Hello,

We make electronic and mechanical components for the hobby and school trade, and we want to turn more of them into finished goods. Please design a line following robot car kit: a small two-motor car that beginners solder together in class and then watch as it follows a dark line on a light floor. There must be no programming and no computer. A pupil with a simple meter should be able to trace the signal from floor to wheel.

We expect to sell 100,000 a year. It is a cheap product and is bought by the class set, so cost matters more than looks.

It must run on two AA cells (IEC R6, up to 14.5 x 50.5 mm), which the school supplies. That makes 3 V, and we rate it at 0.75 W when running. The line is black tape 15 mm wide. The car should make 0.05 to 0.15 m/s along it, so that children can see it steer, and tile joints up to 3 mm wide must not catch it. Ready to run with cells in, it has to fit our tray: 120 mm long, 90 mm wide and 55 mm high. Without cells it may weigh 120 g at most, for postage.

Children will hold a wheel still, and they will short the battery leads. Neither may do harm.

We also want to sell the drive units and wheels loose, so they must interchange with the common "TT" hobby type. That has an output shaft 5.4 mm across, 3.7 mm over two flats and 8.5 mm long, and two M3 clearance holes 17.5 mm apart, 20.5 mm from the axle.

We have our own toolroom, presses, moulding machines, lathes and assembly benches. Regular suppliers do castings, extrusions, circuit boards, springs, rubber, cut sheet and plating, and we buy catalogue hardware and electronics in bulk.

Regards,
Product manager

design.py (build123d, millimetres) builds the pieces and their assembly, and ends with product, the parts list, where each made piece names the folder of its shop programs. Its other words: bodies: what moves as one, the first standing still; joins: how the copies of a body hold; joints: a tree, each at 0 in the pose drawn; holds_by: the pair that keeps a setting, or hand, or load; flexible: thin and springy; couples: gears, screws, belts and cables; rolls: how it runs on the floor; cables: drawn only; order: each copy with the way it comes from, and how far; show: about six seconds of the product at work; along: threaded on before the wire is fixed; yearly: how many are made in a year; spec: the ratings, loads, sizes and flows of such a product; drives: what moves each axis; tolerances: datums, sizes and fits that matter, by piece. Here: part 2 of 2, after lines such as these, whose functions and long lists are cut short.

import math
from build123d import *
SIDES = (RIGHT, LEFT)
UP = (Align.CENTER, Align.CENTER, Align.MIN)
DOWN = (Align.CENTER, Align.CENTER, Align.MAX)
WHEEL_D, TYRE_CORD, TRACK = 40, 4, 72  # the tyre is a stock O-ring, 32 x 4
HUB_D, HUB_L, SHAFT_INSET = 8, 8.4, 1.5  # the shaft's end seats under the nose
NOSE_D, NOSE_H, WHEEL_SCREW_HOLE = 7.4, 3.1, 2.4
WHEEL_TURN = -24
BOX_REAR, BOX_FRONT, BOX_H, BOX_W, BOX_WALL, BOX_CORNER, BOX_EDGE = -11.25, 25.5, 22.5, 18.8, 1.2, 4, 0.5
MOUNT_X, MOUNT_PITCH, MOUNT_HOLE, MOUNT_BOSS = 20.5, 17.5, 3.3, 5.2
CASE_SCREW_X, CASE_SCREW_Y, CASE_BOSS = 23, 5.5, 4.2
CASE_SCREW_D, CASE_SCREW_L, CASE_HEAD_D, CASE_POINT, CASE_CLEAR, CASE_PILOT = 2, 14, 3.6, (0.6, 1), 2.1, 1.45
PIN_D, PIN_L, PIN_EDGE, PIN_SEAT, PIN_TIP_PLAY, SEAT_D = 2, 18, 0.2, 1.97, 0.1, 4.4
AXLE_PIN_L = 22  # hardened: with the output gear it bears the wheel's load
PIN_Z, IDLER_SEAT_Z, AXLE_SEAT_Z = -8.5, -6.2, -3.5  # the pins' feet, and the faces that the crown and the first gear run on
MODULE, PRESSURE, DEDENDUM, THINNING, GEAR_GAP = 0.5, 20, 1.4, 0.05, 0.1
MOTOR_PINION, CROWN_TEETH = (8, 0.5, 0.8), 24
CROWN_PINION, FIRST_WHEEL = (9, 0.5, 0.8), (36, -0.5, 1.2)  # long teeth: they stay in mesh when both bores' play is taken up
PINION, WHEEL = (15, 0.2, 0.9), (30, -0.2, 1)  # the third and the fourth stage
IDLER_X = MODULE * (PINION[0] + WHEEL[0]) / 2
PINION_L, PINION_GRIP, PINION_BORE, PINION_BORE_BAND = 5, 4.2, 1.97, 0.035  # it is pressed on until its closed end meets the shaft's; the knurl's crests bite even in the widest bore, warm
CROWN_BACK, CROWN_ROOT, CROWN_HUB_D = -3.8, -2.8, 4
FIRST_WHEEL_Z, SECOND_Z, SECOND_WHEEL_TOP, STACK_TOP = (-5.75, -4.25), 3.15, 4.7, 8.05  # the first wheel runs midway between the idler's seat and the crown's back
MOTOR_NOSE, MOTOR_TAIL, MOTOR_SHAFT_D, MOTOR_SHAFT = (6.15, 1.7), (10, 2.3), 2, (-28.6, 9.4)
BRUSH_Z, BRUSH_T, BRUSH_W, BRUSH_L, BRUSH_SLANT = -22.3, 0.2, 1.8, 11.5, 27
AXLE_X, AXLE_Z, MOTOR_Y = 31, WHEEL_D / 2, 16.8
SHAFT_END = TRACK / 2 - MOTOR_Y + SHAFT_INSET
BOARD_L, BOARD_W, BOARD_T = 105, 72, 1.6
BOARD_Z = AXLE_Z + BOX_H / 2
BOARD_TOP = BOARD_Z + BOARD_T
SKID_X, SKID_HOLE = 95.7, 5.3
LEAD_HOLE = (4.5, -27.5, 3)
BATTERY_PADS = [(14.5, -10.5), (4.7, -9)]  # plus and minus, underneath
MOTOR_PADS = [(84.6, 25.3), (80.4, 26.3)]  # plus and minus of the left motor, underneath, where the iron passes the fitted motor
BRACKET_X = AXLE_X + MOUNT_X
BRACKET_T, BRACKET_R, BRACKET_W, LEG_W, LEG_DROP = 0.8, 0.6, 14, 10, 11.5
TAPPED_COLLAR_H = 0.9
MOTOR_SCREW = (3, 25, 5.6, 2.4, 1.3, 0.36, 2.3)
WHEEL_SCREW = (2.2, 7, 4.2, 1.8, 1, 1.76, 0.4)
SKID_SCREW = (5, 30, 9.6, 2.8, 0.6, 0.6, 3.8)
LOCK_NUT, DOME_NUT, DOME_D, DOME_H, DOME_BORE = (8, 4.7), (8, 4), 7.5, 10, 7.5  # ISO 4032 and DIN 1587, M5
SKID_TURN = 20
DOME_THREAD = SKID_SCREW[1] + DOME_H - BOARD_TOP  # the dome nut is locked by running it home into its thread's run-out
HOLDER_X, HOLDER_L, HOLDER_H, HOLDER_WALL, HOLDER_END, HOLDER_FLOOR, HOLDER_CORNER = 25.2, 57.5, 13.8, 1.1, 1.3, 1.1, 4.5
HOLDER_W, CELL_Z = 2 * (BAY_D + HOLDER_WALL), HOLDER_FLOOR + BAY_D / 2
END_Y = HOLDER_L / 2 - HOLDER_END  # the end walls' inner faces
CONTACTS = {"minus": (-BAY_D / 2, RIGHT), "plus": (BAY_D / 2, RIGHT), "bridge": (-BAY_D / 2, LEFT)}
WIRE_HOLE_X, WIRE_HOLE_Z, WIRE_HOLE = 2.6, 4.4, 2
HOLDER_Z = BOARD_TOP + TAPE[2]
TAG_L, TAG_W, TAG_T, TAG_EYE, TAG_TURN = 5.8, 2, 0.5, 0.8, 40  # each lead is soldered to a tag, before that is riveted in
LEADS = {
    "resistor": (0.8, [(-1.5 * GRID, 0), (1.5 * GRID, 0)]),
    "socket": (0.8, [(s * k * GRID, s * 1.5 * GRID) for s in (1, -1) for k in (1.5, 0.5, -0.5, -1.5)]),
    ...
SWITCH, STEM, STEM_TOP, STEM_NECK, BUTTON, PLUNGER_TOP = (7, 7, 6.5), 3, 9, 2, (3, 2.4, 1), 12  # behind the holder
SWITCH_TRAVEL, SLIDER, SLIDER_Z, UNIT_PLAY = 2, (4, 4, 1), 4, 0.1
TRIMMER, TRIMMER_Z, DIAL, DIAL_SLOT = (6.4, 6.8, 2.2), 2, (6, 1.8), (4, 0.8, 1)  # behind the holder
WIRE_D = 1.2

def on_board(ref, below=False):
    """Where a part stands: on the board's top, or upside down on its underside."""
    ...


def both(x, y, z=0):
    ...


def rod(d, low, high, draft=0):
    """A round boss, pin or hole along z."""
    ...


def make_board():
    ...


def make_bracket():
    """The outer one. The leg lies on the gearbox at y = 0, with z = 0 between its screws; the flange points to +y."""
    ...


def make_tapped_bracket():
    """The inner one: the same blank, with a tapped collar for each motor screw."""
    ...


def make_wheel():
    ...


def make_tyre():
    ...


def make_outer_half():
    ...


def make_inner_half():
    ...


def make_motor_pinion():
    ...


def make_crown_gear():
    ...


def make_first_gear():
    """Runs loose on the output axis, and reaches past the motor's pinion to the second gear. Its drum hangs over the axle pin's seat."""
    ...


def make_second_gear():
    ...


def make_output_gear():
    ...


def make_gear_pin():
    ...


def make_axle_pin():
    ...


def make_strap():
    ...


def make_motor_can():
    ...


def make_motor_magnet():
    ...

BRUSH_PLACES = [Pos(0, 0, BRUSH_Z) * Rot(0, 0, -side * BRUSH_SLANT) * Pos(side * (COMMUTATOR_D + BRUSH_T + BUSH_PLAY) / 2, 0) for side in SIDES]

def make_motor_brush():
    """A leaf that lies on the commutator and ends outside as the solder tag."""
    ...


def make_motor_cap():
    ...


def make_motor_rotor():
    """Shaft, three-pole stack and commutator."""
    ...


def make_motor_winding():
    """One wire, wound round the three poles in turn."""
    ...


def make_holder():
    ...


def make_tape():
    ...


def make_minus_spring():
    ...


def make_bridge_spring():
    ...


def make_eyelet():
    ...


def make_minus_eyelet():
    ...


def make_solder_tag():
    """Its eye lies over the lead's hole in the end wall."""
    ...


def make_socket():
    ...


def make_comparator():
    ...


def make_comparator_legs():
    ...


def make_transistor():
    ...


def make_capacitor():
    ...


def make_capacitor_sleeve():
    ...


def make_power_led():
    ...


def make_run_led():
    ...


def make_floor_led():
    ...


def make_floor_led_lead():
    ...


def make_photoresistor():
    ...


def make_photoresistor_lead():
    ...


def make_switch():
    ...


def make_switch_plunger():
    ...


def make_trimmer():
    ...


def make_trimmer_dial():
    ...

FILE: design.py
# ---------------------------------------------------------------- screws and nuts

def cross_recess(top, size):
    with BuildPart() as recess:
        for plane in (Plane.XZ, Plane.YZ):
            with BuildSketch(plane):
                Polygon((-size / 2, top), (-size / 7, top - size / 2), (size / 7, top - size / 2), (size / 2, top), align=None)
            extrude(amount=size / 9, both=True)
        with Locations((0, 0, top)):
            Cone(size / 10, size / 3.2, size / 2.2, align=DOWN)
    return recess.part


def screw(d, length, head_d, head_h, rim, point_l, point_d):
    """A cross-recessed screw with a domed head over a rim."""
    with BuildPart() as made:
        with BuildSketch(Plane.XZ):
            with BuildLine():
                Polyline((0, head_h), (0, -length), (point_d / 2, -length), (d / 2, point_l - length), (d / 2, 0), (head_d / 2, 0), (head_d / 2, rim))
                TangentArc((0, head_h), (head_d / 2, rim), tangent=(1, 0))
            make_face()
        revolve(axis=Axis.Z)
        add(cross_recess(head_h, 0.58 * head_d), mode=Mode.SUBTRACT)
    return made.part


def make_motor_screw():
    return screw(*MOTOR_SCREW)


def make_wheel_screw():
    return screw(*WHEEL_SCREW)


def make_skid_screw():
    return screw(*SKID_SCREW)


def make_case_screw():
    """Countersunk; its origin is the top of the head."""
    with BuildPart() as made:
        with BuildSketch(Plane.XZ):
            Polygon((0, 0), (0, -CASE_SCREW_L), (CASE_POINT[0] / 2, -CASE_SCREW_L), (CASE_SCREW_D / 2, CASE_POINT[1] - CASE_SCREW_L),
                    (CASE_SCREW_D / 2, (CASE_SCREW_D - CASE_HEAD_D) / 2), (CASE_HEAD_D / 2, 0), align=None)
        revolve(axis=Axis.Z)
        add(cross_recess(0, CASE_SCREW_D), mode=Mode.SUBTRACT)
    return made.part


def hexagon(flats, height):
    with BuildPart() as made:
        Cylinder(0.6 * flats, height, align=UP)
        chamfer(made.edges().filter_by(GeomType.CIRCLE), 0.06 * flats, 0.1 * flats, reference=made.faces().filter_by(GeomType.CYLINDER)[0])
        with BuildSketch():
            RegularPolygon(flats / 2, 6, major_radius=False)
        extrude(amount=height, mode=Mode.INTERSECT)
    return made.part


def make_lock_nut():
    with BuildPart() as nut:
        add(hexagon(*LOCK_NUT))
        Hole(SKID_SCREW[0] / 2)
    return nut.part


def make_dome_nut():
    with BuildPart() as nut:
        add(hexagon(*DOME_NUT))
        add(rod(DOME_D, DOME_NUT[1], DOME_H - DOME_D / 2))
        with Locations((0, 0, DOME_H - DOME_D / 2)):
            Sphere(DOME_D / 2, arc_size1=0, align=UP)
        add(rod(SKID_SCREW[0], 0, DOME_BORE), mode=Mode.SUBTRACT)
    return nut.part


# ---------------------------------------------------------------- assembly

DRIVES = [Pos(AXLE_X, side * MOTOR_Y, AXLE_Z) * Rot(-90 * side, 0, 0) for side in SIDES]  # the gearbox frames, right and left
MOTORS = [drive * Location(Plane((BOX_FRONT, 0, 0), x_dir=(0, 1, 0), z_dir=(-1, 0, 0))) * Rot(0, 0, 180) for drive in DRIVES]
WHEELS = [drive * Pos(0, 0, SHAFT_END - SHAFT_INSET) * Rot(0, 0, WHEEL_TURN) for drive in DRIVES]
HOLDER = Pos(HOLDER_X, 0, HOLDER_Z)
AT_CONTACT = {name: HOLDER * Pos(x, side * END_Y, CELL_Z) * Rot(90 * side, 0, 0) for name, (x, side) in CONTACTS.items()}
TAGS = [AT_CONTACT["plus"] * Rot(0, 0, 180 - TAG_TURN), AT_CONTACT["minus"] * Rot(0, 0, TAG_TURN)]
TURNED_OVER = Rot(180, 0, 0)

if __name__ == "__main__":
    bracket, wheel, tyre, strap, eyelet = make_bracket(), make_wheel(), make_tyre(), make_strap(), make_eyelet()
    outer_half, inner_half, gear_pin, axle_pin, case_screw = make_outer_half(), make_inner_half(), make_gear_pin(), make_axle_pin(), make_case_screw()
    motor_pinion, crown_gear, first_gear, second_gear, output_gear = make_motor_pinion(), make_crown_gear(), make_first_gear(), make_second_gear(), make_output_gear()
    can, magnet, cap, brush, rotor, winding = make_motor_can(), make_motor_magnet(), make_motor_cap(), make_motor_brush(), make_motor_rotor(), make_motor_winding()
    tapped_bracket, motor_screw, wheel_screw, solder_tag = make_tapped_bracket(), make_motor_screw(), make_wheel_screw(), make_solder_tag()
    transistor, capacitor, sleeve = make_transistor(), make_capacitor(), make_capacitor_sleeve()
    run_led, floor_led, floor_led_lead = make_run_led(), make_floor_led(), make_floor_led_lead()
    photoresistor, photoresistor_lead, trimmer, dial = make_photoresistor(), make_photoresistor_lead(), make_trimmer(), make_trimmer_dial()
    mounts = [drive * Pos(p) for drive in DRIVES for p in both(MOUNT_X, MOUNT_PITCH / 2)]
    assembly = Compound(children=[
        Pos(0, 0, BOARD_Z) * make_board(),  # Chassis board-1
        *[Pos(BRACKET_X, side * (MOTOR_Y + BOX_W / 2), AXLE_Z) * Rot(0, 0, 90 + 90 * side) * bracket for side in SIDES],  # Bracket
        *[Pos(BRACKET_X, side * (MOTOR_Y - BOX_W / 2), AXLE_Z) * Rot(0, 0, 90 - 90 * side) * tapped_bracket for side in SIDES],  # Tapped bracket
        *[place * Pos(0, 0, BOX_W / 2 + BRACKET_T) * motor_screw for place in mounts],  # Motor screw
        *[drive * TURNED_OVER * inner_half for drive in DRIVES],  # Gearbox inner half
        *[drive * outer_half for drive in DRIVES],  # Gearbox outer half
        *[drive * Pos(p) * case_screw for drive in DRIVES for p in both(CASE_SCREW_X, CASE_SCREW_Y, BOX_W / 2 - GEAR_GAP)],  # Gearbox screw
        *[drive * Pos(IDLER_X, 0, PIN_Z) * gear_pin for drive in DRIVES],  # Gear pin
        *[drive * Pos(0, 0, PIN_Z) * axle_pin for drive in DRIVES],  # Axle pin
        *[drive * Pos(IDLER_X, 0) * crown_gear for drive in DRIVES],  # Crown gear
        *[drive * Rot(0, 0, 180) * first_gear for drive in DRIVES],  # First gear
        *[drive * Pos(IDLER_X, 0) * second_gear for drive in DRIVES],  # Second gear
        *[drive * Rot(0, 0, WHEEL_TURN) * output_gear for drive in DRIVES],  # Output gear
        *[motor * Pos(0, 0, MOTOR_SHAFT[1] - PINION_GRIP) * Rot(0, 0, 180 / MOTOR_PINION[0]) * motor_pinion for motor in MOTORS],  # Motor pinion
        *[motor * can for motor in MOTORS],  # Motor can
        *[motor * Rot(0, 0, turn) * magnet for motor in MOTORS for turn in (0, 180)],  # Motor magnet
        *[motor * cap for motor in MOTORS],  # Motor end cap
        *[motor * place * brush for motor in MOTORS for place in BRUSH_PLACES],  # Motor brush
        *[motor * rotor for motor in MOTORS],  # Motor rotor
        *[motor * winding for motor in MOTORS],  # Motor winding
        *[drive * strap for drive in DRIVES],  # Motor strap
        *[place * wheel for place in WHEELS],  # Wheel
        *[place * tyre for place in WHEELS],  # Tyre
        *[place * Pos(0, 0, NOSE_H) * wheel_screw for place in WHEELS],  # Wheel screw
        Pos(SKID_X, 0, BOARD_TOP) * Rot(0, 0, SKID_TURN) * make_skid_screw(),  # Skid screw-1
        Pos(SKID_X, 0, BOARD_Z) * TURNED_OVER * make_lock_nut(),  # Skid lock nut-1
        Pos(SKID_X, 0, DOME_H) * TURNED_OVER * make_dome_nut(),  # Skid dome nut-1
        Pos(HOLDER_X, 0, BOARD_TOP) * make_tape(),  # Holder tape-1
        HOLDER * make_holder(),  # Cell holder-1
        AT_CONTACT["minus"] * Pos(0, 0, TAG_T) * make_minus_spring(),  # Minus contact spring-1
        AT_CONTACT["bridge"] * make_bridge_spring(),  # Bridge contact spring-1
        *[place * solder_tag for place in TAGS],  # Solder tag
        *[AT_CONTACT[name] * eyelet for name in ("plus", "bridge")],  # Contact eyelet
        AT_CONTACT["minus"] * make_minus_eyelet(),  # Minus eyelet-1
        on_board("U1") * make_socket(),  # Chip socket-1
        on_board("U1") * make_comparator(),  # Comparator-1
        on_board("U1") * make_comparator_legs(),  # Comparator legs-1
        *[on_board(ref) * transistor for ref in ("Q1", "Q2")],  # Transistor
        *[on_board(ref) * capacitor for ref in ("C1", "C2")],  # Capacitor
        *[on_board(ref) * sleeve for ref in ("C1", "C2")],  # Capacitor sleeve
        on_board("D3") * make_power_led(),  # Power LED-1
        *[on_board(ref) * run_led for ref in ("D1", "D2")],  # Run LED
        *[on_board(ref, below=True) * floor_led for ref in ("D4", "D5")],  # Floor LED
        *[on_board(ref, below=True) * Pos(*p) * floor_led_lead for ref in ("D4", "D5") for p in LEADS["led"][1]],  # Floor LED lead
        *[on_board(ref, below=True) * photoresistor for ref in ("R13", "R14")],  # Photoresistor
        *[on_board(ref, below=True) * Pos(*p) * photoresistor_lead for ref in ("R13", "R14") for p in LEADS["photoresistor"][1]],  # Photoresistor lead
        on_board("SW1") * make_switch(),  # Switch-1
        on_board("SW1") * make_switch_plunger(),  # Switch plunger-1
        *[on_board(ref) * trimmer for ref in ("RV1", "RV2")],  # Trimmer
        *[on_board(ref) * dial for ref in ("RV1", "RV2")],  # Trimmer dial
    ])


def moulded(folder, material, finish):
    return {"folder": folder, "material": material, "finish": finish}


def bought(name, material, finish, grams, **more):
    return {"bought": name, "material": material, "finish": finish, "grams": grams, **more}


def thread(male, d, pitch, start, end):
    return [{"male": male, "d": d, "pitch": pitch, "from": [0, 0, start], "to": [0, 0, end]}]


def spot(place, *p):
    return list((place * Pos(*p)).position)


def copies(name, *numbers):
    return [f"{name}-{n}" for n in numbers]


YELLOW, NATURAL = "#f5c800 plastic", "#f1efe6 plastic"
MOTOR = "brushed DC motor 130, 3 V 1 A, knurled shaft"
CHIP_NAME, CAPACITOR = "LM393 dual comparator DIP-8", "electrolytic capacitor 100 uF 10 V"
FLOOR_LED, PHOTORESISTOR = "red LED 5 mm 30 mA, long leads", "photoresistor GL5516"
SWITCH_NAME, TRIMMER_NAME = "latching push switch 7 x 7, 2 poles", "trimmer potentiometer RM-065 10k"
RATIO = CROWN_TEETH / MOTOR_PINION[0] * FIRST_WHEEL[0] / CROWN_PINION[0] * (WHEEL[0] / PINION[0]) ** 2
ROTOR_RPM, STALL_NM = 5300, 0.04
HANGING = ("Floor LED", "Photoresistor")
UPWARD, DOWNWARD = [0, 0, 1], [0, 0, -1]

bodies, joins, joints, couples, drives, cables, gear_motors, mounting = {"chassis": ["Chassis board-1"]}, [], [], [], [], [], [], []
for n, (name, side, drive, motor) in enumerate(zip(("right", "left"), SIDES, DRIVES, MOTORS), 1):
    two, out = (2 * n - 1, 2 * n), [0, side, 0]
    armature = [f"Motor rotor-{n}", f"Motor winding-{n}"]
    bodies |= {f"{name} wheel": [f"Wheel-{n}", f"Tyre-{n}", f"Wheel screw-{n}", f"Output gear-{n}"], f"{name} second gear": [f"Second gear-{n}"],
               f"{name} first gear": [f"First gear-{n}"], f"{name} crown gear": [f"Crown gear-{n}"], f"{name} rotor": [*armature, f"Motor pinion-{n}"],
               f"{name} dial": [f"Trimmer dial-{n}"]}
    joints += [{"name": f"{name} {body}", "type": "hinge", "on": "chassis", "moves": f"{name} {body}", "at": spot(drive, x, 0, z), "axis": [0, 1, 0]}
               for body, x, z in (("wheel", 0, BOX_W / 2), ("second gear", IDLER_X, SECOND_WHEEL_TOP), ("first gear", 0, 0), ("crown gear", IDLER_X, CROWN_BACK))]
    joints += [{"name": f"{name} rotor", "type": "hinge", "on": "chassis", "moves": f"{name} rotor", "at": spot(motor, 0, 0, 0), "axis": [1, 0, 0]},
               {"name": f"{name} trimmer", "type": "hinge", "on": "chassis", "moves": f"{name} dial", "at": spot(on_board(f"RV{n}"), 0, 0, TRIMMER_Z), "axis": UPWARD,
                "range": [-105, 105], "holds_by": [f"Trimmer-{n}", f"Trimmer dial-{n}"]}]  # its wiper's friction and its stops lie inside it
    couples += [{"follows": f"{name} second gear", "drive": f"{name} wheel", "ratio": -WHEEL[0] / PINION[0], "between": [f"Second gear-{n}", f"Output gear-{n}"]},
                {"follows": f"{name} first gear", "drive": f"{name} second gear", "ratio": -WHEEL[0] / PINION[0], "between": [f"First gear-{n}", f"Second gear-{n}"]},
                {"follows": f"{name} crown gear", "drive": f"{name} first gear", "ratio": -FIRST_WHEEL[0] / CROWN_PINION[0], "between": [f"Crown gear-{n}", f"First gear-{n}"]},
                {"follows": f"{name} rotor", "drive": f"{name} crown gear", "ratio": side * CROWN_TEETH / MOTOR_PINION[0], "between": [f"Motor pinion-{n}", f"Crown gear-{n}"]}]
    drives += [{"joint": f"{name} wheel", "by": [f"Motor can-{n}", f"Motor rotor-{n}"], "rated": 0.015, "peak": STALL_NM, "speed": round(6 * ROTOR_RPM / RATIO)}]  # forward only; the speed is without load, the peak with 3 V at the motor
    pins_of_box = [f"Gear pin-{n}", f"Axle pin-{n}"]
    joins += [*[[pin, f"Gearbox inner half-{n}", "press"] for pin in pins_of_box],  # a light push; once the case is shut, both ends are trapped
              [f"Motor pinion-{n}", f"Motor rotor-{n}", "press"],
              [f"Tyre-{n}", f"Wheel-{n}", "press"],  # stretched over the rim into its groove
              *[[f"Motor strap-{n}", f"Gearbox {half} half-{n}", "snap"] for half in ("outer", "inner")],  # stretched over the hooks
              *[[f"{part}-{n}", "Chassis board-1", "solder"] for part in ("Transistor", "Capacitor", "Run LED", "Trimmer")],
              *[[lead, "Chassis board-1", "solder"] for part in HANGING for lead in copies(f"{part} lead", *two)]]
    gear_motors += [
        {"group": f"{name} motor", "steps": [
            {"put": [f"Motor can-{n}", *copies("Motor magnet", *two), f"Motor end cap-{n}", *copies("Motor brush", *two), *armature]},
            {"put": [f"Motor pinion-{n}"], "from": [-1, 0, 0], "travel": 10}]},
        {"group": f"{name} gear motor", "steps": [
            {"put": [f"Gearbox inner half-{n}"]},
            {"put": pins_of_box, "from": out, "travel": 25},
            {"put": [f"First gear-{n}"], "from": out, "travel": 25},
            {"put": [f"Crown gear-{n}"], "from": out, "travel": 25},
            {"put": [f"@{name} motor"], "from": out, "travel": 25},
            {"put": [f"Second gear-{n}"], "from": out, "travel": 15},
            {"put": [f"Output gear-{n}"], "from": out, "travel": 15},
            {"put": [f"Gearbox outer half-{n}"], "from": out, "travel": 30},
            {"put": copies("Gearbox screw", *two), "from": out, "travel": 20},
            {"put": [f"Motor strap-{n}"], "from": [1, 0, 0], "travel": 30}]},
        {"group": f"{name} tyred wheel", "steps": [{"put": [f"Wheel-{n}"]}, {"put": [f"Tyre-{n}"], "from": out, "travel": 10}]}]
    mounting += [
        {"put": [f"Bracket-{n}", f"Tapped bracket-{n}"], "from": UPWARD, "travel": 30},
        {"put": [f"@{name} gear motor"], "from": DOWNWARD, "travel": 40},
        {"put": copies("Motor screw", *two), "from": out, "travel": 30},
        {"put": [f"@{name} tyred wheel"], "from": out, "travel": 15},
        {"put": [f"Wheel screw-{n}"], "from": out, "travel": 12}]

# Supply: one rail, 3 V from two AA cells through the switch, 0.25 A running and at most 1 A with a wheel stalled. The switch is the only stop.
# Cells, springs and fuse have 0.75 ohm together: a starting motor draws 0.75 A from new cells, and leaves the comparator 2.1 V from cells of 1.3 V.
# Red lead: the plus eyelet's solder tag to J1.1; black lead: the tag under the minus spring to J1.2. Each motor hangs on one SS8550 (1.5 A): Q1 by J2 on the right, Q2 by J3 on the left.


def wire(finish, *way):
    return {"d": WIRE_D, "finish": finish, "through": [["chassis", list(point), list(heading)] for point, heading in way]}


UNDER = BOARD_Z - WIRE_D / 2  # a wire that lies on a pad
LEAD_SAG, LEAD_APART = 5, 1.3
for finish, side, tag, (pad_x, pad_y), out in zip(("#c81e28 plastic", "black plastic"), (1, -1), TAGS, BATTERY_PADS, (3.1, 1.8)):
    x, z, hole_x = HOLDER_X + side * WIRE_HOLE_X, HOLDER_Z + WIRE_HOLE_Z, LEAD_HOLE[0] + side * LEAD_APART / 2
    cables.append(wire(  # from its tag through the end wall, along the holder, down through the rear bar and in to its pad
        finish,
        (spot(tag, TAG_L, 0, 0), (0, -1, 0)), ((x, -HOLDER_L / 2, z), (-0.3, -1, -0.2)),
        ((x - 5, -HOLDER_L / 2 - out, z - 2.6 - side * 0.5), (-1, -0.1, -0.2)), ((11, -HOLDER_L / 2 - out + 0.6, BOARD_TOP + 3.2 - side), (-1, 0.35, 0.15)),
        ((hole_x, LEAD_HOLE[1], BOARD_TOP), (-0.1, 0.1, -1)), ((hole_x, LEAD_HOLE[1], BOARD_Z - 1), (0, 0.2, -1)),
        (((2 * hole_x + pad_x) / 3, LEAD_HOLE[1] + LEAD_SAG + 1, BOARD_Z - LEAD_SAG), ((pad_x - hole_x) / 20, 1, 0)), ((pad_x, pad_y, UNDER), (0, 1, 0.2))))
for side, motor in zip(SIDES, MOTORS):
    low, high = sorted((spot(motor * place, 0, BRUSH_L - BRUSH_W, 0) for place in BRUSH_PLACES), key=lambda p: p[2])
    (plus_x, plus_y), (minus_x, minus_y) = MOTOR_PADS
    cables += [  # from the motor's tags, in a slack loop, up to the pads under the wing
        wire("#3048b8 plastic", (low, (-0.3, side, 0.1)), ((low[0] - 1.5, side * 28, AXLE_Z - 1), (0.2, side * 0.1, 1)), ((minus_x, side * 28.4, AXLE_Z + 6), (0.3, -side * 0.1, 1)),
             ((minus_x, side * minus_y, UNDER), (-0.2, -side * 0.7, 1))),
        wire("#c88078 plastic", (high, (0.5, side, -0.2)), ((high[0] + 2.5, side * 26.8, AXLE_Z + 2), (0.3, 0, -1)), ((plus_x, side * 26, AXLE_Z - 2.5), (1, -side * 0.2, 0)),
             ((plus_x + 4, side * 24.5, AXLE_Z + 3.5), (0, 0, 1)), ((plus_x, side * plus_y, UNDER), (-1, side * 0.1, 0.6)))]

product = {
    "name": "Line following robot car kit",
    "yearly": 100000,
    "pieces": {
        "Chassis board": {"folder": "board", "material": "FR4", "finish": "#0f56a8 plastic"},
        "Bracket": {"folder": "bracket", "material": "steel DC01", "finish": "nickel"},
        "Tapped bracket": {"folder": "tapped_bracket", "material": "steel DC01", "finish": "nickel", "threads": [
            {"male": False, "d": MOTOR_SCREW[0], "pitch": 0.5, "from": [0, 0, z], "to": [0, -BRACKET_T - TAPPED_COLLAR_H, z]} for z in (MOUNT_PITCH / 2, -MOUNT_PITCH / 2)]},
        "Gearbox inner half": moulded("inner_half", "ABS", YELLOW),
        "Gearbox outer half": moulded("outer_half", "ABS", YELLOW),
        "Motor pinion": moulded("motor_pinion", "acetal (POM)", NATURAL),
        "Crown gear": moulded("crown_gear", "acetal (POM)", NATURAL),
        "First gear": moulded("first_gear", "acetal (POM)", NATURAL),
        "Second gear": moulded("second_gear", "acetal (POM)", NATURAL),
        "Output gear": moulded("output_gear", "acetal (POM)", NATURAL),
        "Motor strap": {**moulded("strap", "TPU", "clear"), "flexible": True},
        "Wheel": moulded("wheel", "ABS", YELLOW),
        "Tyre": {"bought": f"ORING {WHEEL_D - 2 * TYRE_CORD}x{TYRE_CORD}", "material": "silicone", "finish": "black rubber"},
        "Cell holder": moulded("holder", "ABS", "white plastic"),
        "Holder tape": {"folder": "tape", "material": "foam", "finish": "white plastic"},
        "Minus contact spring": {"folder": "minus_spring", "material": "spring steel", "finish": "nickel", "flexible": True},
        "Bridge contact spring": {"folder": "bridge_spring", "material": "spring steel", "finish": "nickel", "flexible": True},
        "Contact eyelet": bought("brass eyelet 2.6 x 3", "brass", "brass", 0.11, set=True),
        "Minus eyelet": bought("brass eyelet 2.6 x 3.5", "brass", "brass", 0.12, set=True),
        "Solder tag": bought("solder tag 2.7, tinned brass", "brass", "tin", 0.08),
        "Motor screw": {"bought": "ISO7045 M3x25", "finish": "nickel"},
        "Gearbox screw": bought("countersunk tapping screw 2 x 14", "steel", "nickel", 0.3, threads=thread(True, CASE_SCREW_D, -0.8, -1, -CASE_SCREW_L)),
        "Gear pin": {"bought": f"ISO2338 {PIN_D}x{PIN_L}"},
        "Axle pin": bought(f"hardened dowel pin DIN 6325, {PIN_D} x {AXLE_PIN_L}", "steel", "steel", 0.54),
        "Wheel screw": {"bought": "TAPPING 2.2x7", "finish": "nickel"},
        "Skid screw": bought("truss head screw M5 x 30, cross recess", "steel", "nickel", 4.7, threads=thread(True, SKID_SCREW[0], 0.8, 0, -SKID_SCREW[1])),
        "Skid lock nut": {"bought": "ISO4032 M5", "finish": "nickel"},
        "Skid dome nut": bought("dome nut M5 to DIN 1587, hole 7.5 deep", "steel", "nickel", 2, threads=thread(False, SKID_SCREW[0], 0.8, 0, DOME_THREAD)),
        "Motor can": bought(MOTOR, "steel", "zinc steel", 4.5),
        "Motor magnet": bought(MOTOR, "ferrite", "dark grey plastic", 2),
        "Motor end cap": bought(MOTOR, "PA6", NATURAL, 0.7),
        "Motor brush": bought(MOTOR, "phosphor bronze", "copper", 0.03),
        "Motor rotor": bought(MOTOR, "steel", "steel", 4),
        "Motor winding": bought(MOTOR, "copper", "copper", 1.2),
        "Chip socket": bought("DIP-8 socket", "PBT", "black plastic", 0.4),
        "Comparator": bought(CHIP_NAME, "epoxy", "black plastic", 0.4),
        "Comparator legs": bought(CHIP_NAME, "copper", "tin", 0.1),
        "Transistor": bought("SS8550 PNP transistor TO-92, 1.5 A", "epoxy", "black plastic", 0.2),

        "Capacitor": bought(CAPACITOR, "aluminium", "aluminium", 0.3),
        "Capacitor sleeve": bought(CAPACITOR, "PVC", "black plastic", 0.03),
        "Power LED": bought("red LED 5 mm 20 mA", "epoxy", "#d81420 plastic", 0.25),
        "Run LED": bought("green LED 3 mm 20 mA", "epoxy", "#3fb868 plastic", 0.1),
        "Floor LED": bought(FLOOR_LED, "epoxy", "#d81420 plastic", 0.2),
        "Floor LED lead": bought(FLOOR_LED, "copper", "tin", 0.03),
        "Photoresistor": bought(PHOTORESISTOR, "ceramic", "#c98a70 plastic", 0.12),
        "Photoresistor lead": bought(PHOTORESISTOR, "copper", "tin", 0.05),
        "Switch": bought(SWITCH_NAME, "PA6", "white plastic", 0.5),
        "Switch plunger": bought(SWITCH_NAME, "acetal (POM)", "#1e56d8 plastic", 0.1),
        "Trimmer": bought(TRIMMER_NAME, "bakelite", "#1e6fd0 plastic", 0.25),
        "Trimmer dial": bought(TRIMMER_NAME, "PA6", "white plastic", 0.07),
    },
    "bodies": {**bodies, "plunger": ["Switch plunger-1"]},
    "joins": [
        *joins,
        *[[part, "Chassis board-1", "solder"] for part in ("Chip socket-1", "Power LED-1", "Switch-1")],
        ["Comparator legs-1", "Chip socket-1", "press"],  # the socket's spring contacts grip the legs
        ["Holder tape-1", "Chassis board-1", "glue"], ["Cell holder-1", "Holder tape-1", "glue"],  # the tape's own adhesive
        *[[eyelet, "Cell holder-1", "stake"] for eyelet in (*copies("Contact eyelet", 1, 2), "Minus eyelet-1")],
    ],
    "joints": [*joints, {"name": "switch", "type": "slide", "on": "chassis", "moves": "plunger", "at": spot(on_board("SW1"), 0, 0, SWITCH[2]), "axis": DOWNWARD,
                         "range": [0, SWITCH_TRAVEL], "holds_by": ["Switch-1", "Switch plunger-1"]}],  # its spring and latch lie inside it
    "couples": couples,
    "drives": drives,
    "rolls": {"along": [1, 0, 0], "wheels": [["right wheel", "Tyre-1"], ["left wheel", "Tyre-2"]]},
    "cables": cables,
    "tolerances": {"Motor pinion": {"datums": [[0, MOTOR_SHAFT_D * 0.6, 0], [0, 0, PINION_L / 2]],
                                    "features": [{"at": [0, 0, PINION_L / 2], "size": [-PINION_BORE_BAND, PINION_BORE_BAND]}]}},
    "order": [
        *gear_motors,
        {"group": "holder", "steps": [
            {"put": ["Cell holder-1"]},
            {"put": copies("Solder tag", 1, 2), "path": [[0, 5, 0], [0, 0, 25]]},  # with their leads, which go out through the wall
            {"put": ["Minus contact spring-1"], "path": [[0, 2, 0], [0, 0, 25]]},
            {"put": ["Bridge contact spring-1"], "path": [[0, -2, 0], [0, 0, 25]]},
            {"put": ["Contact eyelet-1", "Minus eyelet-1"], "path": [[0, 22, 0], [0, 0, 25]]},
            {"put": ["Contact eyelet-2"], "path": [[0, -5, 0], [0, 0, 25]]},
            {"put": ["Holder tape-1"], "from": DOWNWARD, "travel": 5}]},
        {"put": ["Chassis board-1"]},
        {"put": ["Chip socket-1", "Power LED-1", *copies("Run LED", 1, 2), *copies("Transistor", 1, 2)], "from": UPWARD, "travel": 10},
        *[{"put": [f"{part}-{n}" for part in parts], "from": UPWARD, "travel": 15} for parts, numbers in (
            (("Switch", "Switch plunger"), (1,)), (("Trimmer", "Trimmer dial"), (1, 2)),
            (("Capacitor", "Capacitor sleeve"), (1, 2)), (("Comparator", "Comparator legs"), (1,))) for n in numbers],
        {"put": ["@holder"], "from": UPWARD, "travel": 20},
        {"put": ["Skid screw-1"], "from": UPWARD, "travel": 35},
        {"put": ["Skid lock nut-1"], "from": DOWNWARD, "travel": 35},
        {"put": ["Skid dome nut-1"], "from": DOWNWARD, "travel": 12},
        *[{"put": [f"{part}-{n}", *copies(f"{part} lead", 2 * n - 1, 2 * n)], "from": DOWNWARD, "travel": 10} for part in HANGING for n in (1, 2)],
        *mounting,  # last of all the motors' leads are soldered to their pads
    ],
    "show": [{"move": {"right trimmer": 60, "left trimmer": -60}, "seconds": 0.8}, {"move": {"switch": SWITCH_TRAVEL}, "seconds": 0.5}, {"light": True, "seconds": 0.5},
             {"move": {"roll": 400}, "seconds": 4.2, "steady": True}],
    "spec": {"size": [BOARD_L, 85, 46], "grams": 104, "volts": 3, "watts": 0.75},
}
